**Kick-off: magnetically levitated turbomolecular pump with built-in controller**

Our etch, deposition and implant customers need high vacuum with no oil in it and no bearings to grease. We will build a magnetically levitated turbomolecular pump that carries its own controller. Plan on 300 a year. This is a premium product: reliability comes before cost, but we won't pay for work that buys nothing.

**Fits to:** a DN200 ISO-F chamber flange (285 mm outside, twelve 11 mm holes on 260 mm) and a KF40 foreline with a 15 L/s backing pump. The site gives single-phase 230 V through a cord with an IEC C13 connector, nitrogen for purging, and water on 10 mm hose: 2 L/min, 15 to 25 °C, up to 4 bar. Signals use one 37-pin and two 9-pin D-subs.

**Targets**
- Nitrogen speed at least 1,200 L/s; compression at least 10^7; inlet pressure down to 10^-5 Pa.
- Runs with up to 100 Pa in the foreline.
- Full speed within 8 minutes, drawing less than 1 kW.
- At most 420 mm high, within 450 x 400 mm in plan including water fittings, and at most 60 kg.
- Works in any attitude.

**Process gas:** chlorine-bearing, with by-products that turn solid on cool walls. The exhaust path must reach 60 °C. A customer's water valve may be switched by the pump. Service staff must be able to open the pumping stages and wash them.

**When things go wrong**
- A mains failure at full speed must not drop the rotor while it is still fast. There is no room for a battery to maintain.
- If levitation itself fails, the rotor must land without touching the stages, on parts that can be replaced.
- If the rotor seizes or bursts, the casing must stay shut and on the chamber, with the fragments inside. The pump hangs from its inlet flange.

---

The inlet sets the scale. A DN200 bore is 213 mm, and with a hub of 64 mm the open ring is π(10.65² − 3.2²) = 324 cm². Nitrogen at room temperature arrives at 11.8 L/s per cm², so 3,820 L/s enters and the blades must keep 0.31 of it to give 1,200 L/s. That needs tips moving nearly as fast as the molecules, about 470 m/s. I take a tip radius of 109 mm and 33,000 rpm: 3,456 rad/s × 0.109 m = 377 m/s. Almost everything else follows from that speed.

**Getting the bearings inside the rotor**

The plain layout is a rotor on top of a spindle. The spindle's magnets, motor and sensors take about 190 mm. Placed below the rotor they would add some 140 mm and bring the pump to about 520 mm, against 420 allowed. So the rotor becomes a bell and the spindle's column stands inside it. The rotor's centre of mass then lies at 264 mm over the floor, between radial magnets at 180 and 270 mm, which also suits a pump on its side.

The controller has the same choice. Beside the pump, a 326 mm box next to a 316 mm base makes 642 mm, over the 450 limit. Underneath, it costs 84 mm of height, and the total is 380 mm.

**Blades, then a skirt**

Eight rotor rows run from 14 blades at 40° to 42 blades at 20°: steep and open for speed, then flat and close for compression. The rotor is 7075-T6, turned from a forged billet and milled on five axes. A first-row blade of constant thickness would carry ρω²(R² − r²)/2 = 182 MPa at its root. Thickening it by 1.8 mm from tip to axis brings this to about 127 MPa. I estimate the highest stress in the bell at 245 MPa, about half of yield when cold. Creep when warm and fatigue from starts must be worked out before release.

The seven stator discs between the rows must be split, or they could not go in around a one-piece rotor. That makes 14 halves a pump and 4,200 a year. Milling so many thin blades is slow, so I slit, bend and blank them from 5052 sheet of 1.2, 1.0 and 0.8 mm, with three dies. Their rims are clamped between turned aluminium spacers that nest into each other. Tips clear the spacers by 1 mm and rows clear discs by 1.5 mm.

Blades alone won't face 100 Pa. There a molecule travels only about 0.07 mm between collisions, and the gas behaves as a fluid in rows 5 mm high. Below the last row I therefore hang a smooth skirt, 160 mm across, in a stator with six helical channels 4 mm deep. The skirt is filament-wound glass fibre, bonded over a 16 mm lap. Its hoop stress is 2,000 × 270² = 146 MPa and it grows 0.28 mm on the radius, out of a gap of 0.7. Aluminium would grow 0.22 mm from speed and 0.18 more from a 100 K rise, and would lengthen the billet by about 50 mm.

**Holding the shaft**

Permanent magnets could hold some axes cheaply, but they give little damping and can't be tuned to attitude. I control all five. Each radial magnet has eight poles of 7 × 16 mm across a 0.4 mm gap. At 1.38 T a pole pulls 85 N and a pair pulls 157 N. With the pump on its side the upper magnet carries 45 × 84/90 = 42 N. Two steel cups pull a thrust disc up or down; at the 1.3 A of its leads a cup gives about 147 N, against 45 N of rotor.

Dry touchdown bearings with ceramic balls catch the shaft with 0.15 mm of radial play and 0.2 mm each way along it. Both are less than the magnet gap. Tilted to its stops, the rotor moves about 0.27 mm at its top. At the tips 100 K of heat adds 0.26 and speed at most 245/71,700 × 109 = 0.37, so 0.90 in all, inside the 1 mm tip gap. The skirt moves 0.15 and grows at most 0.40 with its rim, inside its 0.7.

The motor sits between the radial magnets and turns a two-pole samarium-cobalt ring in an alloy 625 sleeve. It should generate 41 V at full speed on a 48 V bus. That leaves voltage to drive it, and after a mains failure the same motor feeds the bearings from the spinning rotor. A resistor takes the braking energy.

**Walls, heat and gas**

The casing is stainless 304. Turned from one solid it would start as about 83 kg and end near 7.5, so I weld it from two turned flanges and a barrel with a 3.5 mm wall. The welds are made from inside, then bored flush and polished. The middle housing and base are 6061, turned on a vertical lathe, as the base needs deep ports and both should conduct heat well. Aluminium parts in the gas get electroless nickel against chlorine. Every bolted vacuum joint in the pump has a static FKM O-ring, and screws in blind vacuum holes are bored through. Nitrogen enters under the column and leaves at its top, which keeps process gas off the coils.

The exhaust must be hot and the electronics cool. The base has a 150 W heater and its own stainless water loop, with an output for the customer's valve. It stands on four 2 mm glass-epoxy washers over the controller, whose cooling plate has a second loop made from one tube with no joint inside the box. If all 750 W went into 2 L/min, the water would warm by 5.4 K.

I buy the power supply, sensors, touchdown bearings, sealed 43-pin feedthrough, heater, resistor and fittings.

**Order of building**

Cores, sensors and sleeves go into the column from below, then the column goes onto the base, followed by the middle housing and drag stator. The shaft gets its rings and the bell, and is balanced whole with thrust disc and nut. These two come off again, because the disc must sit below the upper cup. The rotor is lowered in; cup, disc, nut and second cup follow from underneath, then cover and feedthrough. Half discs and spacers are stacked upward and the casing closes over them. The wired controller goes on with four screws, the pump's leads are plugged in, and its floor closes last.

**Check against the brief**

- Inlet, foreline, mains, water and signal interfaces: met, with a 285 mm flange (twelve 11 mm holes on 260 mm), KF40, C14, 10 mm push-ins, one 37-pin and two 9-pin D-subs.
- Speed: to be tested; I estimate about 1,340 L/s, less a little for stator sheet thickness. Compression: to be tested; estimate 3 × 10^7. Inlet pressure of 10^-5 Pa and 100 Pa foreline: to be tested.
- Run-up: to be tested; estimate about 6 minutes at 11 A. Power: met; with its 750 W supply fully loaded at 90% efficiency it draws about 830 W of 1 kW.
- Height: met, 380 mm of 420. Plan: met, 389 × 336 mm over the fittings, of 450 × 400. Mass: met, 51 kg of 60.
- Any attitude: met for static load, 42 N of 157 and 45 N of 147; control still has to be tuned and tested.
- Exhaust at 60 °C: to be tested. With its water shut the base loses about 2.7 W/K, so 150 W lifts it 55 K over the room.
- Washing: met for the half discs and spacers; twelve screws free the casing, and they lift away. Missed for the rotor rows, which can't be washed over the open spindle, and for the drag stator: its screws lie under the last rotor row, so the rotor must first be freed from below and lifted out. The brief makes no exception for these stages, so before release I ask the buyer: may they be washed only in a workshop that can take the rotor out? If not, the bell must be made to come off its shaft from above and go back in balance, and the model has no such joint.
- Mains failure and emergency landing: to be tested. The touchdown bearings need renewing after several full-speed landings.
- Seizure: to be tested. I estimate 14 to 21 kN m. Twelve M6 screws in the foot flange give 12 × 20.1 × 480 × 0.126 = 14.6 kN m. Six shear pins would add about 7.8 and make 22 in all, a thin margin, so there is a pin in each of the twelve gaps between the screws: 15.6 more, and 30 in all. The joint between housing and base has no pins and holds 17 kN m, so the pump must be held at its inlet, not by its base. There, twelve M10 bolts of 800 MPa give 12 × 58 × 480 × 0.13 = 43 kN m; the manual must call for that grade.
- Burst: missed so far. Before release the 3.5 mm barrel must be shown by calculation to hold a third of the bell flying off at full speed. If it can't, it must be thicker, and the casing screws, whose heads stand 1 mm off it, must move outward; the model doesn't have this.
- Chlorine: not shown for the skirt's resin and glue, which need a soak test in the customer's gas.
- Cost: not costed.

Other weak spots stay open: the top stator discs fold at about 100 mbar across them, so a large inrush of air will wreck them. I ask the buyer whether the chamber can rule that out; if not, they need thicker sheet. The first bending mode is estimated at 760 Hz against 550 Hz running, and is still to be measured. In a cold start the glass skirt grows about 0.1 mm more than the rim inside it and pulls on the bond until the rotor warms. That joint needs a spin test first; if it opens, the skirt must be fitted with interference instead of play.

design.py (build123d, millimetres) builds the pieces and their assembly, and ends with product, the parts list, where each made piece names the folder of its shop programs. Its other words: bodies: what moves as one, the first standing still; joins: how the copies of a body hold; joints: a tree, each at 0 in the pose drawn; holds_by: the pair that keeps a setting, or hand, or load; order: each copy with the way it comes from, and how far; show: about six seconds of the product at work; yearly: how many are made in a year; spec: the ratings, loads, sizes and flows of such a product; turn: leaves its place by turning; harnesses: wires and cables with their ends, holds and runs, cut to length; tolerances: datums, sizes and fits that matter, by piece. Part 1 of 3:

FILE: design.py
from collections import namedtuple
from math import cos, radians, sin, tan

from build123d import *


PITCH = {3: 0.5, 4: 0.7, 5: 0.8, 6: 1, 8: 1.25, 10: 1.5, 12: 1.5, 9.73: 0.907, 13.16: 1.337}
CLEAR = {3: 3.4, 4: 4.5, 5: 5.5, 6: 6.6, 8: 9}
TAP_DEPTH = {3: 7, 4: 11, 5: 12, 6: 14, 8: 16, 10: 18, 12: 11, 9.73: 10, 13.16: 12}
G18, G14 = 9.73, 13.16  # pipe threads G1/8 and G1/4, ISO 228
SLIP, REGISTER, SHRINK, CORE_GRIP = 0.02, 0.005, 0.01, 0.05  # on the radius: play, play that centres, grip in steel, grip in aluminium that warms
EDGE, LEAD_IN, WELD_PREP, SCREW_VENT = 0.5, 1, 1.5, 1
UP, DOWN = (Align.CENTER, Align.CENTER, Align.MIN), (Align.CENTER, Align.CENTER, Align.MAX)
FLIP = Rot(180, 0, 0)


def polar(r, angle, *z):
    return (r * cos(radians(angle)), r * sin(radians(angle)), *z)


def circle(r, count, start=0):
    return [polar(r, start + 360 * k / count) for k in range(count)]


def ring(inner, outer, height):
    return [(inner, 0), (outer, 0), (outer, height), (inner, height)]


def lifted(points, z):
    return [(r, h + z) for r, h in points]


def radial(r, angle, z):
    """A place on the side of the pump, with its z pointing outward."""
    return Rot(0, 0, angle) * Pos(r, 0, z) * Rot(0, 90, 0)


# Heights of the joint faces over the floor
Z_BOX, Z_BASE, Z_HOUSING, Z_CASING, Z_INLET = 84, 86, 148, 216, 380

# Casing; the inlet is DN200 ISO-F, ISO 1609
INLET_R, INLET_T, INLET_BORE, INLET_HOLE, BARREL_R = 142.5, 16, 106.5, 11, 120
THROAT_R, BARREL_BORE, SPIGOT, FLARE = 110, 116.5, 3, 7
FOOT_R, FOOT_T, WASHER_T = 132, 14, 1.6
BARREL_H = Z_INLET - INLET_T - Z_CASING - FOOT_T + SPIGOT
INLET_HOLES, CASING_SCREWS = circle(130, 12, 15), circle(126, 12, 15)
SHEAR_PINS, SHEAR_D, SHEAR_L, SHEAR_SEAT = circle(127, 12), 6, 20, 11  # with the screws they bear a rotor crash, 21 kN m
SHEAR_SOCKET = SHEAR_L - SHEAR_SEAT + 1
INLET_FLANGE = [(THROAT_R, -SPIGOT), (BARREL_BORE - WELD_PREP, -SPIGOT), (BARREL_BORE - 0.05, WELD_PREP - SPIGOT), (BARREL_BORE - 0.05, 0),
                (INLET_R, 0), (INLET_R, INLET_T), (INLET_BORE, INLET_T), (INLET_BORE, FLARE), (THROAT_R, 0)]
BARREL = [(BARREL_BORE + WELD_PREP, 0), (BARREL_R, 0), (BARREL_R, BARREL_H), (BARREL_BORE, BARREL_H), (BARREL_BORE, WELD_PREP)]
FOOT_FLANGE = [(BARREL_BORE, 0), (FOOT_R, 0), (FOOT_R, FOOT_T), (BARREL_R + 0.05, FOOT_T),
               (BARREL_R + 0.05, FOOT_T - SPIGOT), (BARREL_BORE, FOOT_T - SPIGOT)]

# Blading, from the inlet down: eight rotor rows, with a stator disc under each but the last
Z_ROTOR_TOP, TIP_R, ROW_GAP = 363, 109, 1.5
Row = namedtuple("Row", "root height angle thick count")
ROWS = [Row(32, 20, 40, 1.2, 14),
        Row(50, 12, 36, 1.2, 20), Row(59, 8, 30, 1, 24), Row(64, 8, 28, 1, 28), Row(75, 5, 22, 1, 36), *[Row(80, 5, 20, 1, 42)] * 3]
TAPER = 1.8  # the long first blades thicken by this from tip to axis
SPOKE, SLIT, KNEE, END_BAR, SPLIT = 2.4, 1.2, -1.8, 1.5, 0.1  # the discs are pressed from sheet
UPPER, MIDDLE, LOWER = Row(50, 9, 35, 1.2, 38), Row(64, 6, 27, 1, 44), Row(80, 4, 20, 0.8, 50)
DISCS = [UPPER] * 2 + [MIDDLE] * 2 + [LOWER] * 3
RIM_R, SPACER_R, INNER_RIM, NECK, NEST = 113, 116, 3.5, 5, 2.5
Z_ROWS = [Z_ROTOR_TOP - sum(r.height for r in ROWS[:k + 1] + DISCS[:k]) - 2 * k * ROW_GAP for k in range(len(ROWS))]
Z_DISCS = [z - ROW_GAP - disc.height for z, disc in zip(Z_ROWS, DISCS)]


def spacer_section(room, disc, spigot=RIM_R - 0.05):
    """A spacer lies on the rim of a disc; its collar reaches down over the rim to the spigot below."""
    foot, height = -disc.thick - NEST + 0.5, room + disc.height - disc.thick
    return [(THROAT_R, 0), (RIM_R, 0), (RIM_R, foot), (SPACER_R, foot), (SPACER_R, height - NEST), (spigot, height - NEST),
            (spigot, height), (THROAT_R, height)]


STACK_SEAL, STACK_GAP = (223, 4), 0.7  # the casing clamps the spacers through an O-ring, squeezed 20%
Z_SHOULDER = Z_INLET - INLET_T - SPIGOT
TOP_SPACER = spacer_section(Z_SHOULDER - STACK_GAP - Z_ROWS[0] + ROW_GAP, UPPER, STACK_SEAL[0] / 2)
UPPER_SPACER, MIDDLE_SPACER, LOWER_SPACER = (spacer_section(ROWS[k].height + 2 * ROW_GAP, DISCS[k]) for k in (1, 2, 4))
Z_SPACERS = [z + disc.thick for z, disc in zip(Z_DISCS, DISCS)]
VENT_D, VENT_Z = 2.5, 4  # lets the gas behind the spacers into the last stages only

# Spindle: heights over the floor, from the top down
Z_HEAD, Z_COLUMN_TOP, Z_BORE_END, Z_CUP = 326, 304, 292, 152
SENSOR_H, SHORT_H, RADIAL_H, LONG_H, MOTOR_H, OVERHANG = 7, 7, 16, 25, 24, 2
Z_UPPER_CORE = Z_BORE_END - SENSOR_H - SHORT_H - RADIAL_H
Z_MOTOR = Z_UPPER_CORE - LONG_H - MOTOR_H
Z_LOWER_CORE = Z_MOTOR - LONG_H - RADIAL_H
Z_LOWER_SENSOR = Z_LOWER_CORE - SHORT_H - SENSOR_H
AIR_GAP, TOUCH_GAP, FLOAT = 0.4, 0.15, 0.2  # at the magnets; at the touchdown bearings, across and along
CUP_H, DISC_H, NUT_H = 14, 6, 14
Z_DISC = Z_CUP - CUP_H - AIR_GAP - DISC_H
Z_LOWER_CUP = Z_DISC - AIR_GAP - CUP_H
UPPER_BEARING, LOWER_BEARING = (17.5, 23.5, 7), (8.5, 13, 10)  # radii and width of 61807, and of a pair of 71803

# Rotor, from the face that sits on the shaft's head. Its spigot is shrunk into the head, and tightens with heat and speed
PILOT_R, PILOT_H, RECESS_R, HUB_BORE, WEB_T, POCKET_R, SAFETY_T = 8, 6, 25, 2.5, 16, 20, 0.6
SKIRT_BORE, SKIRT_H, SKIRT_LAP = 76, 68, 16
TRIM_HOLES, LIP_W, LIP_H = circle(26, 12), 4, 5  # the two planes of balance: set screws in the hub, and a lip to grind
ROTOR_SCREWS = circle(14, 6)
ROTOR_TOP, ROTOR_SHOULDER = Z_ROTOR_TOP - Z_HEAD, Z_ROWS[-1] - Z_HEAD
MOUTH_R, ROTOR_RIM = 68, ROTOR_SHOULDER - SKIRT_LAP
HUB_FACE = [(PILOT_R + SHRINK, -PILOT_H), (PILOT_R + SHRINK, 0), (RECESS_R, 0), (RECESS_R, -PILOT_H)]
BELL = [(POCKET_R, ROTOR_TOP), (POCKET_R, WEB_T), (HUB_BORE, WEB_T), (HUB_BORE, -PILOT_H), *HUB_FACE, (34, -14), (34, -21), (49, -29), (49, -60),
        (MOUTH_R, -92), (MOUTH_R, ROTOR_RIM - LIP_H), (MOUTH_R + LIP_W, ROTOR_RIM - LIP_H), (MOUTH_R + LIP_W, ROTOR_RIM),
        (SKIRT_BORE - SLIP, ROTOR_RIM), (SKIRT_BORE - SLIP, ROTOR_SHOULDER)]
NECKS = [(disc.root - NECK, z - ROW_GAP - Z_HEAD, disc.height + 2 * ROW_GAP) for disc, z in zip(DISCS, Z_DISCS)]  # radius, foot, width
SKIRT = ring(SKIRT_BORE, LOWER.root, SKIRT_H)

# Shaft, from its head, and what it carries
HEAD_R, HEAD_H, STACK_R, CORE_R, STOP_R, DISC_SEAT, DISC_R, MAGNET_R = 20, 18, 17, 12, 10, 6, 31, 15.5
NUT_M, NUT_PITCH, NUT_TAP, NUT_DRILL, NUT_FLATS = 8, 1, 10, 11.5, 17
SHAFT_END, Z_DISC_HUB, Z_TARGET, HEAD_SOCKET = Z_DISC - 8.5 - Z_HEAD, Z_CUP - LOWER_BEARING[2] - FLOAT, Z_LOWER_SENSOR - 1, PILOT_H + 2
TARGET_BORE, LOWER_STACK_BORE, _, UPPER_STACK_BORE = (CORE_R + 0.2 * k for k in (-2, -1, 0, 1))  # each hot ring slides freely up to its own seat
SHAFT_STEPS = [(r, z - Z_HEAD) for r, z in (  # radius, and where it ends
    (NUT_M / 2, Z_DISC + 2.5), (DISC_SEAT - REGISTER, Z_DISC_HUB), (LOWER_BEARING[0] - TOUCH_GAP, Z_CUP + FLOAT), (STOP_R, Z_TARGET),
    (TARGET_BORE + SHRINK, Z_LOWER_CORE - OVERHANG), (LOWER_STACK_BORE + SHRINK, Z_LOWER_CORE + RADIAL_H + OVERHANG),
    (CORE_R + SHRINK, Z_UPPER_CORE - OVERHANG), (UPPER_STACK_BORE + SHRINK, Z_UPPER_CORE + RADIAL_H + OVERHANG),
    (STACK_R, Z_BORE_END + 3), (UPPER_BEARING[0] - TOUCH_GAP, Z_HEAD - HEAD_H), (HEAD_R, Z_HEAD))]


def shaft_section(steps, socket):
    """Low steps are led in by a cone."""
    flanks = [p for (r, z), (below, foot) in zip(steps, [(0, SHAFT_END)] + steps) for p in ((r, foot + LEAD_IN * (r - below < EDGE)), (r, z))]
    return [(0, SHAFT_END), *flanks, (socket, 0), (socket, -HEAD_SOCKET), (0, -HEAD_SOCKET)]


THREAD_RELIEF = lifted(ring(NUT_M / 2 - 0.8, NUT_M / 2, 2), SHAFT_STEPS[0][1] - 2)
COLLAR = ring(CORE_R, STACK_R, LONG_H - 2 * OVERHANG)
TARGET_COLLAR = ring(TARGET_BORE, STACK_R, Z_LOWER_CORE - OVERHANG - Z_TARGET)
MAGNET_SLEEVE = ring(MAGNET_R - 2 * SHRINK, STACK_R, MOTOR_H + 2 * OVERHANG)  # goes on at 220 C
THRUST_DISC = [(DISC_SEAT, 0), (DISC_R, 0), (DISC_R, DISC_H), (STOP_R, DISC_H), (STOP_R, Z_DISC_HUB - Z_DISC), (DISC_SEAT, Z_DISC_HUB - Z_DISC)]
TARGET_NUT = ring(0, STOP_R, NUT_H)

# Column, from its flange, and the magnets in it
STATOR_R, CUP_R, WELL_R, COLUMN_R, COLUMN_FLANGE, COLUMN_T, NOSE_R = 41, 50, 53, 46, 68, 8, 31
COLUMN_H, CUP_SEAT, CUP_TAP = Z_COLUMN_TOP - Z_HOUSING, Z_CUP - Z_HOUSING, 12
COLUMN = [(CUP_R, -5), (WELL_R - 0.05, -5), (WELL_R - 0.05, 0), (COLUMN_FLANGE, 0), (COLUMN_FLANGE, COLUMN_T), (WELL_R - 1, COLUMN_T), (WELL_R - 1, 22),
          (COLUMN_R, 28), (COLUMN_R, COLUMN_H - 9), (NOSE_R, COLUMN_H - 2), (NOSE_R, COLUMN_H), (UPPER_BEARING[1], COLUMN_H),
          (UPPER_BEARING[1], COLUMN_H - UPPER_BEARING[2]), (21.5, COLUMN_H - UPPER_BEARING[2]), (21.5, Z_BORE_END - Z_HOUSING),
          (STATOR_R, Z_BORE_END - Z_HOUSING), (STATOR_R, CUP_SEAT), (CUP_R, CUP_SEAT)]
COLUMN_SCREWS, CUP_SCREWS, PROBE_SCREWS = circle(61, 6), circle(45.5, 4), circle(16.5, 2)
UPPER_RETAINER_SCREWS, LOWER_RETAINER_SCREWS, RETAINER_T = circle(27, 4), circle(17, 4), 3
UPPER_RETAINER, LOWER_RETAINER = ring(21.5, 32, RETAINER_T), ring(11.5, 22, RETAINER_T)
SHORT_SLEEVE, LONG_SLEEVE = (ring(STATOR_R - 1.5, STATOR_R - SLIP, h) for h in (SHORT_H, LONG_H))
LANE_R, LANE_D, LANES = 37, 7, [22.5 + 45 * k for k in range(8)]  # ways for the leads
POLE_W, YOKE_R, COIL_BUILD, COIL_FROM, COIL_TO = 7, 29, 4, 19, 27.5
SLOTS, TOOTH_W, SLOT_FROM, SLOT_TO, END_TURN = 12, 4.5, 19.5, 25, 9
HALL_BORE, HALL_T, BEAD_R, BEAD_H = STACK_R + 0.8, 2, YOKE_R - 2, 2.5
HALL_RING = [(HALL_BORE, -HALL_T), (YOKE_R, -HALL_T), (YOKE_R, 0), (SLOT_FROM - 0.05, 0), (SLOT_FROM - 0.05, END_TURN - 0.2), (HALL_BORE, END_TURN - 0.2)]
LINKS_FOOT = -COIL_BUILD - 1.5
GROOVE_FROM, GROOVE_TO, GROOVE_H, LEAD_HOLE = 21, 28, 9, 4
GROOVE_R, LOWER_CUP_H = (GROOVE_FROM + GROOVE_TO) / 2, CUP_H + DISC_H + 2 * AIR_GAP
UPPER_CUP = [(11.5, 0), (CUP_R - REGISTER, 0), (CUP_R - REGISTER, CUP_H), (LOWER_BEARING[1], CUP_H),
             (LOWER_BEARING[1], CUP_H - LOWER_BEARING[2]), (11.5, CUP_H - LOWER_BEARING[2])]
LOWER_CUP = [(11.5, 0), (CUP_R, 0), (CUP_R, LOWER_CUP_H), (DISC_R + 1, LOWER_CUP_H), (DISC_R + 1, CUP_H), (11.5, CUP_H)]
CUP_LANES = [polar(LANE_R, angle) for angle in LANES]
LEAD_ANGLES = LANES[5], 225
UPPER_LEAD, LOWER_LEAD = (polar(GROOVE_R, angle) for angle in LEAD_ANGLES)

# Drag stator, from its flange
DRAG_BORE, DRAG_R, DRAG_FLANGE, DRAG_T, DRAG_FOOT, DRAG_TOP = LOWER.root + 0.7, 90, 102, 6, -52, Z_ROWS[-1] - ROW_GAP - Z_CASING
STARTS, LEAD, CHANNEL_W, CHANNEL_H = 6, 96, 13, 4
CHANNEL_START = DRAG_FOOT - LEAD / STARTS
DRAG_STATOR = [(DRAG_BORE, DRAG_FOOT + 2), (DRAG_BORE + 5, DRAG_FOOT), (DRAG_R - 0.04, DRAG_FOOT), (DRAG_R - 0.04, 0), (DRAG_FLANGE, 0), (DRAG_FLANGE, DRAG_T),
               (DRAG_R - 1, DRAG_T), (DRAG_R - 1, DRAG_TOP), (DRAG_BORE + 5, DRAG_TOP), (DRAG_BORE, DRAG_TOP - 5)]
DRAG_SCREWS = circle(96, 6)

# O-rings: bore and cord; a groove is 0.75 cord deep and 1.4 wide
CASING_SEAL, HOUSING_SEAL, COVER_SEAL, STUB_SEAL, HEADER_SEAL = (235, 3), (220, 3), (110, 2.5), (36, 2), (53, 2)

# Middle housing
BASE_R, HOUSING_T, HOUSING_H, STACK_SEAT = 158, 24, Z_CASING - Z_HOUSING, Z_DISCS[-1] - Z_HOUSING
EXHAUST_FROM, EXHAUST_TO, EXHAUST_FLOOR = 70, 100, 30
HOUSING = [(DRAG_R, 4), (EXHAUST_TO - 3, -4), (EXHAUST_TO - 0.04, -4), (EXHAUST_TO - 0.04, 0), (BASE_R, 0), (BASE_R, HOUSING_T), (FOOT_R, HOUSING_T),
           (FOOT_R, HOUSING_H), (BARREL_BORE - 0.2, HOUSING_H), (BARREL_BORE - 0.2, HOUSING_H + 5), (SPACER_R - 1, HOUSING_H + 7),
           (SPACER_R - 1, STACK_SEAT - NEST), (RIM_R - 0.05, STACK_SEAT - NEST),
           (RIM_R - 0.05, STACK_SEAT), (THROAT_R, STACK_SEAT), (THROAT_R, HOUSING_H), (DRAG_R, HOUSING_H)]
HOUSING_SCREWS = circle(149, 6, 15 - 3.5) + circle(149, 6, 15 + 3.5)

# Base and its ports; it stands on insulating washers, so that its heater doesn't warm the controller's water
BASE_H, COVER_R, COVER_SEAT, COVER_T = Z_HOUSING - Z_BASE, 70, 10, 6
BASE = [(WELL_R, COVER_SEAT), (COVER_R + 0.5, COVER_SEAT), (COVER_R + 0.5, 0), (BASE_R, 0), (BASE_R, BASE_H),
        (EXHAUST_TO, BASE_H), (EXHAUST_TO, EXHAUST_FLOOR), (EXHAUST_FROM, EXHAUST_FLOOR), (EXHAUST_FROM, BASE_H), (WELL_R, BASE_H)]
PORT_X, PORT_Z, PORT_D, PORT_SPOT, PORT_DEPTH = 151, 31, 32, 60, 76
PURGE_ANGLE, PURGE_Z, PURGE_R, PURGE_D, PURGE_SPOT, PURGE_ARM = 42, 24, 156, 6, 18, 23
PORT, PURGE = radial(PORT_X, 0, PORT_Z), radial(PURGE_R, PURGE_ANGLE, PURGE_Z)
HEATER_AT, HEATER_D, HEATER_L = (0, 112), 10, 48
THERMISTOR_AT = (50, 135)
ANCHOR_R, ANCHOR_SPOT = 156, 26
ANCHORS = [radial(ANCHOR_R, angle, BASE_H / 2) for angle in (70, 110, 160, 200)]  # M10, for brackets and lifting eyes
PUMP_SCREWS = [(-60, -80), (90, -46), (45, 104), (-45, 104)]  # in the gaps between supply and boards
COVER_SCREWS, HEADER_SCREWS = circle(64, 6, 30), circle(33.5, 4, 45)
HEADER_R, HEADER_T, PIN_R = 38, 5, 15
COVER = [(25, 0), (COVER_R, 0), (COVER_R, COVER_T), (HEADER_R + 1, COVER_T), (HEADER_R + 1, 11), (29, 11), (25, 7)]
Z_COVER = Z_BASE + COVER_SEAT - COVER_T

# Foreline stub: KF40, ISO 2861
STUB_L, STUB_R, STUB_T, STUB_TUBE, KF_R, KF_RIM, KF_RECESS = 28, 29.5, 5, 21, 27.5, 3, 20.6
STUB = [(PORT_D / 2, 0), (STUB_R, 0), (STUB_R, STUB_T), (STUB_TUBE, STUB_T), (STUB_TUBE, STUB_L - KF_RIM - (KF_R - STUB_TUBE) * tan(radians(15))),
        (KF_R, STUB_L - KF_RIM), (KF_R, STUB_L), (KF_RECESS, STUB_L), (KF_RECESS, STUB_L - 2.5), (19, STUB_L - 2.5), (19, 9), (PORT_D / 2, 6)]
STUB_SCREWS = circle(25, 4, 45)

# Water loop of the base: a hoop between two blocks
HOOP_R, TUBE_D, TUBE_WALL, SOCKET = 128, 8, 1, 4
HOOP_ENDS = (-41, -19)
BLOCK_L, BLOCK_W, BLOCK_H, BLOCK_BACK = 40, 20, 20, 8
BLOCK_FACE = BLOCK_L - BLOCK_BACK
BLOCK_PORT = Pos(BLOCK_FACE, BLOCK_W / 2) * Rot(0, 90, 0)
BLOCKS = [Rot(0, 0, angle) * Pos(HOOP_R, 0, BLOCK_H / 2) * turn for angle, turn in zip(HOOP_ENDS, (Rot(), FLIP))]
NOTCH, NOTCH_R = [(-BLOCK_BACK - 5, -0.1), (BLOCK_L, -0.1), (BLOCK_L, BLOCK_W + 0.1), (-BLOCK_BACK - 5, BLOCK_W + 0.1)], 4.5
HOOP_GROOVE = ring(HOOP_R - TUBE_D / 2 - 0.15, HOOP_R + TUBE_D / 2 + 0.15, (BLOCK_H + TUBE_D) / 2)

# Controller box
HALF, CORNER, WALL, BEND_R, LID_T, RETURN, POST = 163, 85, 2, 2, 3, 15, 10
Z_LID = Z_BOX - LID_T
BOX = [(-HALF, CORNER), (-HALF, -HALF), (HALF, -HALF), (HALF, CORNER), (CORNER, HALF), (-CORNER, HALF)]
SEAM = (HALF - RETURN * cos(radians(45)), CORNER + RETURN * sin(radians(45)))
FRONT_WALL = [(-SEAM[0], SEAM[1]), *BOX[:4], SEAM]
REAR_WALL = [SEAM, *BOX[4:], (-SEAM[0], SEAM[1])]
POST_AT = HALF - WALL - POST / 2
POSTS = [(side * x, y) for side in (-1, 1) for x, y in ((POST_AT, -154), (POST_AT, -48), (POST_AT, 77), (70, POST_AT))]
HEADER_ROOM, HEATER_ROOM, HANGER_SCREWS = 80, 22, [(x, y) for x in (-90, 90) for y in (-90, 90)]
LID_HOLES = [(HEADER_ROOM, [(0, 0)]), (HEATER_ROOM, [HEATER_AT]), (16, [THERMISTOR_AT]), (CLEAR[8], PUMP_SCREWS), (CLEAR[5], POSTS)]

# Front panel: x and height
ROCKER_AT, ROCKER_CUT, INLET_AT, INLET_CUT, INLET_PITCH = (-129, 28), (22.2, 30.2), (-80, 28), (27.4, 31.4), 36
SWITCH_TABS, INLET_PINS = [(x, y) for x in (-5.5, 5.5) for y in (-7, 7)], [(-7, -7), (7, -7), (0, -3)]
START_AT, START_D, RESET_AT, RESET_D, SERVICE_AT, SERVICE_D, LAMP_D = (20, 57), 12, (37, 57), 4.5, (97, 39), 16, 3
SERVICE_FLAT, SERVICE_NUT, SERVICE_PINS = 7, 2, circle(3.5, 4, 45)
BUS_AT, SERIAL_AT, REMOTE_AT = (-50, 57), (67, 57), (99, 20)
DSUB = {9: (16.4, 25), 37: (54.9, 63.5)}  # shell and post spacing, IEC 60807-3
PLUG_ROOM = 1.7  # round the shell: the rear-mount cut-out, 11.4 high, which the plug enters
DSUBS = [(9, BUS_AT), (9, SERIAL_AT), (37, REMOTE_AT)]
JACK_POSTS = [(x + side * DSUB[n][1] / 2, z) for n, (x, z) in DSUBS for side in (-1, 1)]
INLET_SCREWS = [(INLET_AT[0] + side * INLET_PITCH / 2, INLET_AT[1]) for side in (-1, 1)]
LAMPS = [(23 + 10 * k, 18) for k in range(4)] + [(-81 + 5.5 * k, 57) for k in range(3)]

# Cooling plate and electronics
PLATE_X, PLATE_Y, PLATE_T, PLATE_HOLE = (-146, 146), (-145, 128), 22, 44
Z_PLATE, PLATE_CORNER = Z_LID - PLATE_T, 34
DUCT_Y, DUCT_X, DUCT_END, DUCT_BEND, DUCT_W = (-30, 62), -125, 181, 24, TUBE_D + 0.3  # one tube with no joint inside the box
Z_DUCT, DUCT_HOLE, ADAPTER_GRIP, ADAPTER_L = Z_PLATE + PLATE_T / 2, 10, 15, 17
HEAD_BORE, HEAD_DEPTH, HEADER_RELIEF = 15, 9, 3
TIE_POSTS, TIE_POST_H = [(24, -16), (-28, -14), (-25, 120), (25, 120), (-113, -94)], 40
SUPPLY_AT, SUPPLY, STRIP, STRIPS = (-94, 14), (102, 160, 41), (29, 12, 20, 36), [(-22, 74), (19, -74)]
SUPPLY_SCREWS = [(SUPPLY_AT[0] + x, SUPPLY_AT[1] + y) for x in (-45, 45) for y in (-72, 72)]
BRAKE_AT, BRAKE, BRAKE_PITCH = (-12, 59), (57, 65, 25), 57
EARTH_Y, EARTH_Z, BOND_AT, LUG_T, KEPS_H = -95, 46, (-128, -112), 0.8, 3.7
BRAKE_SCREWS = [(BRAKE_AT[0], BRAKE_AT[1] + side * BRAKE_PITCH / 2) for side in (-1, 1)]
BOARD_T, BOARD_HOLE, STANDOFF, PANEL_GAP = 1.6, 3.2, 5, 8
DRIVE_AT, DRIVE_BOARD, CONTROL_AT, CONTROL_BOARD = (89, 35), (110, 120), (52, -98), (184, 88)
PAD, AMPLIFIER_X, AMPLIFIER_ROWS = (12, 100, 5.5), 32, (16, -6)
PANEL_BOARD = [(-88, 48), (-46, 48), (-36, 38), (-36, 8), (140, 8), (140, 74), (-88, 74)]
Z_BOARD, EARTH = Z_PLATE - STANDOFF, Pos(-HALF, EARTH_Y, EARTH_Z) * Rot(0, 90, 0)


def board_holes(size, centre=(0, 0)):
    """At the corners; a long board has two more behind its middle plugs."""
    holes = [(i * (size[0] / 2 - 5), size[1] / 2 - 5) for i in (-1, 1)] + [(0, size[1] / 2 - 18.5)] * (size[0] > 150)
    return [(centre[0] + x, centre[1] + j * y) for x, y in holes for j in (-1, 1)]


BOARD_SCREWS = board_holes(DRIVE_BOARD, DRIVE_AT) + board_holes(CONTROL_BOARD, CONTROL_AT)
PADS = [*[Pos(*DRIVE_AT, Z_BOARD) * Pos(x, 0) for x in (-26.5, -13.5, 42)],  # behind both columns of the bridge, and the regulators
        *[Pos(*CONTROL_AT, Z_BOARD) * Pos(AMPLIFIER_X, -y) * Rot(0, 0, 90) for y in AMPLIFIER_ROWS]]

# Nets of the plugs, from pin 1
MAGNETS = ["UXP", "UXN", "UYP", "UYN", "LXP", "LXN", "LYP", "LYN", "ZP", "ZN"]
COIL_NETS = [f"{magnet}_{end}" for magnet in MAGNETS for end in "AB"]
SENSOR_NETS = [net for pair in (("S_UX", "S_UY"), ("S_LX", "S_LY"), ("S_Z", "S_SPEED")) for net in ("EXC_A", "EXC_B", *pair)]
MOTOR_SENSOR_NETS = "+3V3 HALL_U HALL_V HALL_W T_MOTOR GND T_BEARING GND".split()
DRIVE_LINK = """+24V +24V +24V HI_U LI_U HI_V LI_V HI_W LI_W BRAKE HEAT
                GND GND GND GND TRIP GND I_BUS GND V_BUS T_BASE T_BRIDGE""".split()
PANEL_LINK = """+3V3 START RESET REMOTE_RUN SERIAL_RX SERIAL_TX SERVICE_RX SERVICE_TX VALVE
                GND BUS_RX BUS_TX BUS_SEND REMOTE_STOP LAMP_DATA LAMP_CLOCK LAMP_LATCH +24V""".split()
HEATER_NETS, BASE_NETS = ["VBUS", "HEAT_LOW"], ["T_BASE", "GND"]


# Features that many pieces share
def half_section(points, edge=EDGE):
    """A turned section, counter-clockwise in (r, z), with its square outer corners broken."""
    corners = [b for a, b, c in zip(points[-1:] + points, points, points[1:] + points[:1])
               if b[0] > 0 and (Vector(b) - Vector(a)).normalized().cross((Vector(c) - Vector(b)).normalized()).Z > 0.999]
    with BuildSketch(mode=Mode.PRIVATE) as sketch:
        Polygon(*points, align=None)
        if edge:
            chamfer([v for v in sketch.vertices() if any((Vector(v) - Vector(c)).length < 1e-4 for c in corners)], edge)
    return sketch.face()


def turned(points, edge=EDGE, mode=Mode.ADD):
    revolve(Plane.XZ * half_section(points, edge), Axis.Z, mode=mode)


def seal_groove(seal, z, way=-1):
    bore, cord = seal
    return lifted(ring(bore / 2, bore / 2 + 1.4 * cord, 0.75 * cord), z + min(0, way * 0.75 * cord))


def at(points, z=0, turn=Rot()):
    return [Pos(x, y, z) * turn for x, y in points]


def drilled(places, d, depth):
    with Locations(*places):
        Cylinder(d / 2, depth, align=DOWN, mode=Mode.SUBTRACT)


def tap_drill(d):
    return round(d - PITCH[d] + 0.001, 1)


def tapped(places, d, depth=None):
    depth = depth or TAP_DEPTH[d]
    drilled(places, d, depth)
    drilled(places, tap_drill(d), depth + 2 * PITCH[d])


def countersunk(places, d):
    with Locations(*places):
        CounterSinkHole(CLEAR[d] / 2, 1.12 * d, counter_sink_angle=90)


def rod(d, start, end, places=((0, 0),), mode=Mode.ADD):
    with Locations(*at(places, start)):
        Cylinder(d / 2, end - start, align=UP, mode=mode)


def block(w, h, start, end, places=((0, 0),), mode=Mode.ADD):
    with Locations(*at(places, start)):
        Box(w, h, end - start, align=UP, mode=mode)


def hexagon(flats, start, end, mode=Mode.ADD):
    with BuildSketch(Plane.XY.offset(start)) as sketch:
        RegularPolygon(flats / 2, 6, major_radius=False)
    extrude(sketch.sketch, end - start, mode=mode)


def panel(point, out=0):
    """A place on the front panel, with its z pointing outward."""
    return Pos(point[0], -HALF - out, point[1]) * Rot(90, 0, 0)


def make_turned(section, edge=EDGE):
    with BuildPart() as part:
        turned(section, edge)
    return part.part


# The vacuum envelope
def make_inlet_flange():
    with BuildPart() as part:
        turned(INLET_FLANGE)
        drilled(at(INLET_HOLES, INLET_T), INLET_HOLE, INLET_T)
    return part.part


def make_barrel():
    return make_turned(BARREL)


def make_foot_flange():
    with BuildPart() as part:
        turned(FOOT_FLANGE)
        drilled(at(CASING_SCREWS, FOOT_T), CLEAR[6], FOOT_T)
        drilled(at(SHEAR_PINS, 0, FLIP), CLEAR[6], SHEAR_SOCKET)
    return part.part


def make_middle_housing():
    with BuildPart() as part:
        turned(HOUSING)
        turned(seal_groove(CASING_SEAL, HOUSING_H), 0, Mode.SUBTRACT)
        drilled(at(HOUSING_SCREWS, HOUSING_T), CLEAR[6], HOUSING_T)
        tapped(at(CASING_SCREWS, HOUSING_H), 6)
        drilled(at(SHEAR_PINS, HOUSING_H), SHEAR_D, SHEAR_SEAT)
        tapped(at(DRAG_SCREWS, HOUSING_H), 5)
    return part.part


def make_base():
    with BuildPart() as part:
        turned(BASE)
        turned(seal_groove(HOUSING_SEAL, BASE_H), 0, Mode.SUBTRACT)
        turned(seal_groove(COVER_SEAL, COVER_SEAT, 1), 0, Mode.SUBTRACT)
        turned(HOOP_GROOVE, 0, Mode.SUBTRACT)
        with BuildSketch(*BLOCKS) as notch:
            Polygon(*NOTCH, align=None)
            fillet(notch.vertices(), NOTCH_R)
        extrude(amount=BLOCK_H / 2, both=True, mode=Mode.SUBTRACT)
        drilled([PORT * FLIP], PORT_SPOT, BASE_R - PORT_X + 1)
        drilled([PORT], PORT_D, PORT_DEPTH)
        tapped([PORT * p for p in at(STUB_SCREWS)], 4)
        drilled([PURGE * FLIP], PURGE_SPOT, 4)
        tapped([PURGE], G18)
        drilled([PURGE], PURGE_D, PURGE_R - WELL_R + 2)
        tapped(at(HOUSING_SCREWS, BASE_H), 6)
        tapped(at(COLUMN_SCREWS, BASE_H), 5)
        tapped(at(COVER_SCREWS, COVER_SEAT, FLIP), 5)
        tapped(at(PUMP_SCREWS, 0, FLIP), 8)
        drilled([place * FLIP for place in ANCHORS], ANCHOR_SPOT, 4)
        tapped(ANCHORS, 10)
        tapped(at([THERMISTOR_AT], 0, FLIP), 6)
        tapped(at([HEATER_AT], 0, FLIP), 12)
        drilled(at([HEATER_AT], 0, FLIP), HEATER_D, HEATER_L + 2)
    return part.part


def make_bottom_cover():
    with BuildPart() as part:
        turned(COVER)
        drilled(at(COVER_SCREWS, COVER_T), CLEAR[5], COVER_T)
        tapped(at(HEADER_SCREWS, 0, FLIP), 4, 6.5)
    return part.part


def make_foreline_stub():
    with BuildPart() as part:
        turned(STUB, 0.3)
        turned(seal_groove(STUB_SEAL, 0, 1), 0, Mode.SUBTRACT)
        drilled(at(STUB_SCREWS, STUB_T), CLEAR[4], STUB_T)
    return part.part


# The pumping stages
def blade(row, taper):
    """One blade along x, standing on z = 0."""
    with BuildPart() as part:
        for x, thick in ((0, row.thick + taper), (TIP_R, row.thick)):
            with BuildSketch(Plane.YZ.offset(x)):
                with Locations((0, row.height / 2)):
                    Rectangle(row.height / sin(radians(row.angle)), thick, rotation=row.angle)
        loft(ruled=True)
        with BuildSketch():
            Circle(TIP_R)
            Circle(row.root - 1, mode=Mode.SUBTRACT)
        extrude(amount=row.height, mode=Mode.INTERSECT)
    return part.part


def make_rotor():
    """No row stands on a shelf of the hub, so every passage is open below; in the first row the hub is a cone."""
    hub = [(ROWS[0].root, ROTOR_TOP)]
    for above, below, (r, z, width) in zip(ROWS, ROWS[1:], NECKS):
        hub += [(max(above.root, r), z + width), (r, z + width), (r, z), (below.root, z)]
    rows = [(row.count, z - Z_HEAD, blade(row, TAPER if row is ROWS[0] else 0)) for row, z in zip(ROWS, Z_ROWS)]
    with BuildPart() as part:
        turned(BELL + [(ROWS[-1].root, ROTOR_SHOULDER)] + list(dict.fromkeys(hub[::-1])), 0)
        drilled(at(ROTOR_SCREWS, WEB_T), CLEAR[5], WEB_T)
        tapped(at(TRIM_HOLES, ROTOR_TOP), 4)
        add([Pos(0, 0, z) * Rot(0, 0, 360 * k / count) * one for count, z, one in rows for k in range(count)], clean=False)
    return part.part


def make_skirt():
    return make_turned(SKIRT)


def spokes(disc):
    pitch = (180 - 2 * END_BAR) / (disc.count // 2)
    return [END_BAR + pitch * (k + 1) for k in range(disc.count // 2)]


def window(disc, inset=0):
    """The opening beside a spoke that lies along x; inset by the slit, it is the blade in the flat."""
    pitch = radians(spokes(disc)[0] - END_BAR)
    inner, outer = disc.root + inset, TIP_R - 0.5 - inset
    far = (SPOKE / 2 + inset) / cos(pitch)
    return [(inner, -SPOKE / 2), (inner, far - inner * tan(pitch)), (outer, far - outer * tan(pitch)), (outer, -SPOKE / 2)]


def bend_allowance(disc):
    """The bend's inner radius is one thickness."""
    return radians(disc.angle) * 1.38 * disc.thick


def make_stator_half(disc):
    flat = window(disc, SLIT)
    (inner, _), _, (outer, _), _ = flat
    knee = Axis((0, KNEE, 2 * disc.thick), (-1, 0, 0))
    with BuildPart() as leaf:
        with BuildSketch():
            Polygon((inner, KNEE), *lifted(flat[1:3], bend_allowance(disc)), (outer, KNEE), align=None)
        extrude(amount=disc.thick)
    with BuildPart() as vane:
        with Locations((inner, KNEE)):
            Box(outer - inner, -KNEE - SPOKE / 2, disc.thick, align=Align.MIN)
        revolve(vane.faces().sort_by(Axis.Y)[0], knee, disc.angle)
        add(leaf.part.rotate(knee, disc.angle))
    with BuildPart() as part:
        with BuildSketch():
            Circle(RIM_R - SPLIT)
            Circle(disc.root - INNER_RIM, mode=Mode.SUBTRACT)
            split(bisect_by=Plane.XZ.offset(-SPLIT), keep=Keep.BOTTOM)
            with Locations(*[Rot(0, 0, angle) for angle in spokes(disc)]):
                Polygon(*window(disc), align=None, mode=Mode.SUBTRACT)
        extrude(amount=disc.thick)
        add([Rot(0, 0, angle) * vane.part for angle in spokes(disc)])
    return part.part


def make_lower_spacer():
    with BuildPart() as part:
        turned(LOWER_SPACER, 0.4)
        drilled([radial(SPACER_R, 0, VENT_Z)], VENT_D, SPACER_R - TIP_R)
    return part.part


def make_drag_stator():
    """Six left-hand channels lead the gas down as the skirt drags it round."""
    with BuildPart() as channel:
        with BuildLine():
            Helix(LEAD, DRAG_TOP + 3 - CHANNEL_START, DRAG_BORE, center=(0, 0, CHANNEL_START), lefthand=True)
        with BuildSketch(Plane.XZ):
            Polygon(*lifted(ring(DRAG_BORE - 1, DRAG_BORE + CHANNEL_H, CHANNEL_W), CHANNEL_START), align=None)
        sweep(is_frenet=True)
    with BuildPart() as part:
        turned(DRAG_STATOR)
        drilled(at(DRAG_SCREWS, DRAG_T), CLEAR[5], DRAG_T)
        for k in range(STARTS):
            add(channel.part, rotation=(0, 0, 360 * k / STARTS), mode=Mode.SUBTRACT)
    return part.part


# The spindle
def make_shaft():
    with BuildPart() as part:
        turned(shaft_section(SHAFT_STEPS, PILOT_R), 0.3)
        turned(THREAD_RELIEF, 0, Mode.SUBTRACT)
        tapped(at(ROTOR_SCREWS), 5)
    return part.part


def make_shaft_stack(bore, stock=0):
    return make_turned(ring(bore - stock, STACK_R + stock, RADIAL_H + 2 * OVERHANG), 0)


def make_shaft_collar():
    return make_turned(COLLAR)


def make_target_collar():
    return make_turned(TARGET_COLLAR)


def make_magnet_sleeve():
    return make_turned(MAGNET_SLEEVE, 0.3)


def make_thrust_disc():
    return make_turned(THRUST_DISC)


def make_target_nut():
    """Clamps the disc; its face is the axial target, and its flats give the speed pulses."""
    with BuildPart() as part:
        turned(TARGET_NUT)
        drilled([Pos(0, 0, NUT_H)], NUT_M, NUT_TAP)
        drilled([Pos(0, 0, NUT_H)], NUT_M - NUT_PITCH, NUT_DRILL)
        block(4, 2 * STOP_R, 0, NUT_H / 2, circle(NUT_FLATS / 2 + 2, 2), Mode.SUBTRACT)
    return part.part


def make_column():
    with BuildPart() as part:
        turned(COLUMN)
        drilled(at(COLUMN_SCREWS, COLUMN_T), CLEAR[5], COLUMN_T)
        tapped(at(CUP_SCREWS, CUP_SEAT, FLIP), 4, CUP_TAP)
        tapped(at(UPPER_RETAINER_SCREWS, COLUMN_H), 3)
    return part.part


def make_retainer(section, screws):
    with BuildPart() as part:
        turned(section, 0.3)
        countersunk(at(screws, RETAINER_T), 3)
    return part.part


def stator_blank(outer, stock=0):
    """A ring with a notch in its rim for each bundle of leads; as punched, it has stock for grinding."""
    with BuildSketch() as sketch:
        Circle(outer + stock)
        Circle(STACK_R + AIR_GAP - stock, mode=Mode.SUBTRACT)
        with PolarLocations(LANE_R + 4, len(LANES), LANES[0]):
            SlotCenterToCenter(8, LANE_D, mode=Mode.SUBTRACT)
    return sketch.sketch


def slots(count, tooth, inner, outer):
    with BuildSketch() as sketch:
        Circle(outer)
        Circle(inner, mode=Mode.SUBTRACT)
        with PolarLocations(outer / 2, count, 180 / count):
            Rectangle(outer + 1, tooth, mode=Mode.SUBTRACT)
    return sketch.sketch


def make_radial_core(stock=0):
    with BuildPart() as part:
        extrude(stator_blank(STATOR_R + CORE_GRIP, stock), RADIAL_H)
        extrude(slots(len(LANES), POLE_W, STACK_R, YOKE_R), RADIAL_H, mode=Mode.SUBTRACT)
    return part.part


def make_radial_winding():
    """Eight coils in four pairs; their links are laced into a ring below."""
    with BuildPart() as coil:
        with BuildSketch(Plane.YZ.offset(COIL_FROM)):
            with Locations((0, RADIAL_H / 2)):
                RectangleRounded(POLE_W + 2 * COIL_BUILD, RADIAL_H + 2 * COIL_BUILD, COIL_BUILD)
                Rectangle(POLE_W, RADIAL_H, mode=Mode.SUBTRACT)
        extrude(amount=COIL_TO - COIL_FROM)
    with BuildPart() as part:
        turned(lifted(ring(COIL_TO - 3, YOKE_R, 3), LINKS_FOOT), 0)
        with PolarLocations(0, len(LANES), LANES[0]):
            add(coil.part)
    return part.part


def make_motor_core(stock=0):
    with BuildPart() as part:
        extrude(stator_blank(STATOR_R + CORE_GRIP, stock), MOTOR_H)
        extrude(slots(SLOTS, TOOTH_W, SLOT_FROM, SLOT_TO), MOTOR_H, mode=Mode.SUBTRACT)
        with PolarLocations(SLOT_FROM - 1, SLOTS):
            Box(4, 2, MOTOR_H, align=UP, mode=Mode.SUBTRACT)
    return part.part


def make_motor_winding():
    with BuildPart() as part:
        extrude(slots(SLOTS, TOOTH_W + 0.4, SLOT_FROM + 0.4, SLOT_TO - 0.2), MOTOR_H)
        for z in (-END_TURN, MOTOR_H):
            turned(lifted(ring(SLOT_FROM, YOKE_R, END_TURN), z), 1)
    return part.part


def make_upper_cup():
    with BuildPart() as part:
        turned(UPPER_CUP)
        turned(ring(GROOVE_FROM, GROOVE_TO, GROOVE_H), 0, Mode.SUBTRACT)
        drilled(at(CUP_LANES, CUP_H), LANE_D, CUP_H)
        drilled(at(CUP_SCREWS, CUP_H), CLEAR[4], CUP_H)
        drilled(at([UPPER_LEAD], CUP_H), LEAD_HOLE, CUP_H)
        tapped(at(LOWER_RETAINER_SCREWS, CUP_H), 3)
    return part.part


def make_lower_cup():
    with BuildPart() as part:
        turned(LOWER_CUP)
        turned(lifted(ring(GROOVE_FROM, GROOVE_TO, GROOVE_H), CUP_H - GROOVE_H), 0, Mode.SUBTRACT)
        drilled(at(CUP_LANES, LOWER_CUP_H), LANE_D, LOWER_CUP_H)
        drilled(at(CUP_SCREWS, LOWER_CUP_H), CLEAR[4], LOWER_CUP_H)
        drilled(at([LOWER_LEAD], CUP_H), LEAD_HOLE, CUP_H)
        tapped(at(PROBE_SCREWS, 0, FLIP), 3)
    return part.part


def make_thrust_coil():
    return make_turned(ring(GROOVE_FROM + 0.2, GROOVE_TO - 0.2, GROOVE_H - 1), 0)


# Cooling
def make_water_tube():
    first, last = HOOP_ENDS[1], HOOP_ENDS[0] + 360
    with BuildPart() as part:
        with BuildLine():
            hoop = CenterArc((0, 0), HOOP_R, first, last - first)
            lead_in = Line(hoop @ 0 - (hoop % 0) * SOCKET, hoop @ 0)
            Line(hoop @ 1, hoop @ 1 + (hoop % 1) * SOCKET)
        with BuildSketch(Plane(lead_in @ 0, z_dir=lead_in % 0)):
            Circle(TUBE_D / 2)
            Circle(TUBE_D / 2 - TUBE_WALL, mode=Mode.SUBTRACT)
        sweep()
    return part.part


def make_water_block():
    """The origin is the mouth of the tube's socket."""
    with BuildPart() as part:
        with Locations((BLOCK_FACE - BLOCK_L / 2, BLOCK_W / 2)):
            Box(BLOCK_L, BLOCK_W, BLOCK_H)
        tapped([BLOCK_PORT], G14)
        drilled([BLOCK_PORT], TUBE_D, BLOCK_FACE + 3)
        drilled([Rot(90, 0, 0)], TUBE_D + 0.1, SOCKET)
        with Locations(Pos(0, SOCKET) * Rot(-90, 0, 0)):
            Cone(TUBE_D / 2 + 0.05, 0, 0.3 * TUBE_D, align=UP, mode=Mode.SUBTRACT)
        drilled([Rot(90, 0, 0)], TUBE_D - 2 * TUBE_WALL, BLOCK_W / 2)
    return part.part


def duct(section):
    """A section swept along the U through the cooling plate."""
    near, far = DUCT_Y
    with BuildPart() as part:
        with BuildLine():
            FilletPolyline((DUCT_END, near), (DUCT_X, near), (DUCT_X, far), (DUCT_END, far), radius=DUCT_BEND)
        with BuildSketch(Plane.YZ.offset(DUCT_END)):
            with Locations((near, 0)):
                add(section)
        sweep()
    return part.part


def make_plate_tube():
    return duct(Circle(TUBE_D / 2) - Circle(TUBE_D / 2 - TUBE_WALL))


def make_cooling_plate():
    groove = Pos(0, 0, PLATE_T - TUBE_D / 2) * duct(Rectangle(DUCT_W, PLATE_T))
    with BuildPart() as part:
        with Locations((PLATE_X[0], PLATE_Y[0])):
            Box(PLATE_X[1] - PLATE_X[0], PLATE_Y[1] - PLATE_Y[0], PLATE_T, align=Align.MIN)
        chamfer(part.edges().filter_by(Axis.Z).group_by(Axis.Y)[-1], PLATE_CORNER)
        rod(PLATE_HOLE, 0, PLATE_T, mode=Mode.SUBTRACT)
        drilled([Pos(0, 0, PLATE_T)], HEADER_ROOM, HEADER_RELIEF)
        drilled(at([HEATER_AT], PLATE_T), HEATER_ROOM, PLATE_T)
        add(groove, mode=Mode.SUBTRACT)
        tapped(at(HANGER_SCREWS, PLATE_T), 4)
        drilled(at(PUMP_SCREWS, 0, FLIP), CLEAR[8], PLATE_T)
        drilled(at(PUMP_SCREWS, 0, FLIP), HEAD_BORE, HEAD_DEPTH)
        tapped(at(SUPPLY_SCREWS + BRAKE_SCREWS + TIE_POSTS + [BOND_AT], 0, FLIP), 4)
        tapped(at(BOARD_SCREWS, 0, FLIP), 3)
    return part.part


# The controller
def box_plan(inset=0):
    with BuildSketch() as sketch:
        Polygon(*BOX, align=None)
        fillet(sketch.vertices(), BEND_R + WALL)
        if inset:
            offset(amount=-inset)
    return sketch.sketch


def d_shape(pins, grow=0):
    with BuildSketch() as sketch:
        Trapezoid(DSUB[pins][0] + 2 * grow + 0.8, 8 + 2 * grow, 80, rotation=180)
        fillet(sketch.vertices(), 2.2 + grow)
    return sketch.sketch


def panel_openings():
    shells = [Pos(*point) * d_shape(pins, PLUG_ROOM) for pins, point in DSUBS]
    with BuildSketch() as sketch:
        add(shells)
        for point, size in ((ROCKER_AT, ROCKER_CUT), (INLET_AT, INLET_CUT)):
            with Locations(point):
                Rectangle(*size)
        for d, points in ((3, JACK_POSTS + INLET_SCREWS), (LAMP_D, LAMPS), (START_D, [START_AT]), (RESET_D, [RESET_AT]), (SERVICE_D, [SERVICE_AT])):
            with Locations(*points):
                Circle(d / 2 + 0.25)
        with Locations((SERVICE_AT[0] + SERVICE_FLAT + 0.25, SERVICE_AT[1])):
            Rectangle(2, SERVICE_D, align=(Align.MIN, Align.CENTER), mode=Mode.SUBTRACT)
    return sketch.sketch


def make_front_wall():
    with BuildPart() as part:
        extrude(box_plan(), Z_LID)
        extrude(box_plan(WALL), Z_LID, mode=Mode.SUBTRACT)
        add(make_rear_wall(), mode=Mode.SUBTRACT)
        extrude(panel((0, 0)) * panel_openings(), WALL, both=True, mode=Mode.SUBTRACT)
        drilled([Pos(HALF, y, Z_DUCT) * Rot(0, 90, 0) for y in DUCT_Y], DUCT_HOLE, WALL)
        drilled([EARTH * FLIP], 4, WALL)
    return part.part


def make_rear_wall():
    with BuildPart() as part:
        extrude(box_plan(), Z_LID)
        extrude(box_plan(WALL), Z_LID, mode=Mode.SUBTRACT)
        for side in (-1, 1):
            split(bisect_by=Plane((side * SEAM[0], SEAM[1], 0), z_dir=(-side, 1, 0)))
    return part.part


def make_post():
    with BuildPart() as part:
        Box(POST, POST, Z_LID - LID_T, align=UP)
        tapped([Pos(0, 0, Z_LID - LID_T)], 5)
        tapped([FLIP], 3)
    return part.part


def lid_plan():
    outline = box_plan()
    with BuildSketch() as sketch:
        add(outline)
        for d, points in LID_HOLES:
            with Locations(*points):
                Circle(d / 2, mode=Mode.SUBTRACT)
    return sketch.sketch


def make_lid():
    with BuildPart() as part:
        extrude(lid_plan(), LID_T)
        countersunk(at(HANGER_SCREWS, LID_T), 4)
    return part.part


def make_floor():
    """Its outer face is up."""
    with BuildPart() as part:
        extrude(box_plan(WALL + 0.4), LID_T)
        countersunk(at(POSTS, LID_T), 3)
    return part.part


def make_board(size):
    with BuildPart() as part:
        Box(*size, BOARD_T, align=UP)
        drilled(at(board_holes(size), BOARD_T), BOARD_HOLE, BOARD_T)
    return part.part


def make_panel_board():
    with BuildPart() as part:
        with BuildSketch():
            Polygon(*PANEL_BOARD, align=None)
        extrude(amount=BOARD_T)
    return part.part


# Bought parts
def make_cap_screw(d, length):
    head, key = {3: (5.5, 2.5), 4: (7, 3), 5: (8.5, 4), 6: (10, 5), 8: (13, 6)}[d]
    with BuildPart() as part:
        turned([(0, -length), (d / 2, -length), (d / 2, 0), (head / 2, 0), (head / 2, 0.9 * d), (head / 2 - 0.1 * d, d), (0, d)], 0)
        hexagon(key, 0.45 * d, d, Mode.SUBTRACT)
    return part.part


def make_flat_screw(d, length):
    with BuildPart() as part:
        turned([(0, -length), (d / 2, -length), (d / 2, -0.62 * d), (1.12 * d, 0), (0, 0)], 0)
        hexagon(0.6 * d, -0.4 * d, 0, Mode.SUBTRACT)
    return part.part


def make_set_screw(d, length):
    with BuildPart() as part:
        turned(lifted(ring(0, d / 2, length), -length))
        hexagon(d / 2, -d / 2, 0, Mode.SUBTRACT)
    return part.part


def vented(screw):
    """Bored through, so that its blind hole traps no air in the vacuum."""
    with BuildPart() as part:
        add(screw)
        Hole(SCREW_VENT / 2)
    return part.part


def make_pan_screw(d, length):
    head, height = {3: (5.6, 2.4), 5: (9.5, 3.7)}[d]
    with BuildPart() as part:
        rod(head, 0, height)
        fillet(part.edges().sort_by(Axis.Z)[-1], 0.55 * height)
        rod(d, -length, 0)
        for size in ((d, d / 5), (d / 5, d)):
            block(*size, height / 2, height, mode=Mode.SUBTRACT)
    return part.part


def make_nut(d, flats, height):
    with BuildPart() as part:
        hexagon(flats, 0, height)
        Hole(d / 2)
    return part.part


def make_earth_nut():
    with BuildPart() as part:
        rod(8, 0, 0.5)
        hexagon(7, 0.5, KEPS_H)
        Hole(2)
    return part.part


def make_hex_fitting(thread, shank, flats, length, socket=0, socket_depth=0):
    """Posts and probes: a male thread below z = 0, a hexagon above."""
    with BuildPart() as part:
        hexagon(flats, 0, length)
        rod(thread, -shank, 0)
        if socket:
            drilled([Pos(0, 0, length)], socket, socket_depth)
    return part.part


def make_tube_adapter():
    """Nut and body of a compression fitting; z = 0 is the end of the tube."""
    with BuildPart() as part:
        hexagon(15, -ADAPTER_GRIP, -6)
        rod(12, -6, -4)
        hexagon(19, -4, ADAPTER_L)
        drilled([Location()], TUBE_D, ADAPTER_GRIP)
        drilled([Pos(0, 0, ADAPTER_L)], G14, TAP_DEPTH[G14])
        Hole(TUBE_D / 2 - TUBE_WALL)
    return part.part


def make_push_in():
    with BuildPart() as part:
        turned([(4, -9), (G14 / 2, -9), (G14 / 2, 0), (8, 0), (8, 21), (6, 21), (6, 15), (7, 15), (7, 11), (5, 11), (5, 6), (4, 6)], 0)
        hexagon(17, 0, 6)
        Hole(4)
    return part.part

def make_purge_valve():
    """An elbow with a restrictor; its inlet points along -x."""
    with BuildPart() as part:
        rod(G18, -7, 0)
        hexagon(14, 0, 5)
        rod(12, 5, 17)
        with Locations(Pos(0, 0, 11) * Rot(0, -90, 0)):
            Cylinder(5.5, PURGE_ARM, align=UP)
            Cylinder(3, PURGE_ARM, align=UP, mode=Mode.SUBTRACT)
        rod(4, -7, 12, mode=Mode.SUBTRACT)
    return part.part


def make_o_ring(bore, cord):
    with BuildPart() as part:
        Torus((bore + cord) / 2, cord / 2)
    return part.part


def make_sensor_ring():
    with BuildPart() as part:
        extrude(stator_blank(STATOR_R - SLIP), SENSOR_H)
    return part.part


def make_axial_sensor():
    with BuildPart() as part:
        rod(42, -3, 0)
        rod(22, -0.4, 0, mode=Mode.SUBTRACT)
        drilled(at(PROBE_SCREWS), CLEAR[3], 3)
    return part.part


def make_header():
    """Glass-sealed feedthrough; z = 0 is its sealing face."""
    with BuildPart() as part:
        rod(2 * HEADER_R, -HEADER_T, 0)
        rod(42, -HEADER_T - 2, 1)
        turned(seal_groove(HEADER_SEAL, 0), 0, Mode.SUBTRACT)
        drilled(at(HEADER_SCREWS), CLEAR[4], HEADER_T)
    return part.part


def make_heater():
    with BuildPart() as part:
        rod(HEATER_D - 0.05, -HEATER_L, 0)
        rod(12, -8, 0)
        hexagon(17, 0, 8)
    return part.part


def make_supply():
    feet = [(x - SUPPLY_AT[0], y - SUPPLY_AT[1]) for x, y in SUPPLY_SCREWS]
    with BuildPart() as part:
        Box(*SUPPLY, align=UP)
        block(14, 18, 4, SUPPLY[2], feet, Mode.SUBTRACT)
        drilled(at(feet, 4), CLEAR[4], 4)
        block(*STRIP, STRIPS, Mode.SUBTRACT)
    return part.part


def make_terminal_strip():
    with BuildPart() as part:
        block(*STRIP)
    return part.part


def make_brake_resistor():
    with BuildPart() as part:
        Box(*BRAKE, align=UP)
        block(12, 12, 4, BRAKE[2], circle(BRAKE_PITCH / 2, 2, 90), Mode.SUBTRACT)
        drilled(at(circle(BRAKE_PITCH / 2, 2, 90), 4), CLEAR[4], 4)
    return part.part


def make_switch_body():
    with BuildPart() as part:
        block(29, 35, 0, 3)
        chamfer(part.edges().group_by(Axis.Z)[-1], 1)
        block(ROCKER_CUT[0] - 0.2, ROCKER_CUT[1] - 0.2, -20, 0)
        block(8, ROCKER_CUT[1] + 1, -WALL - 2, -WALL)
        block(17, 23, -6, 3, mode=Mode.SUBTRACT)
        block(0.8, 6.3, -28, -20, SWITCH_TABS)
    return part.part


def make_rocker():
    with BuildPart() as part:
        with BuildSketch(Plane.YZ):
            Polygon((-10.5, -2), (10.5, -2), (10.5, 8), (0, 5), (-10.5, 4.5), align=None)
        extrude(amount=8.45, both=True)
    return part.part
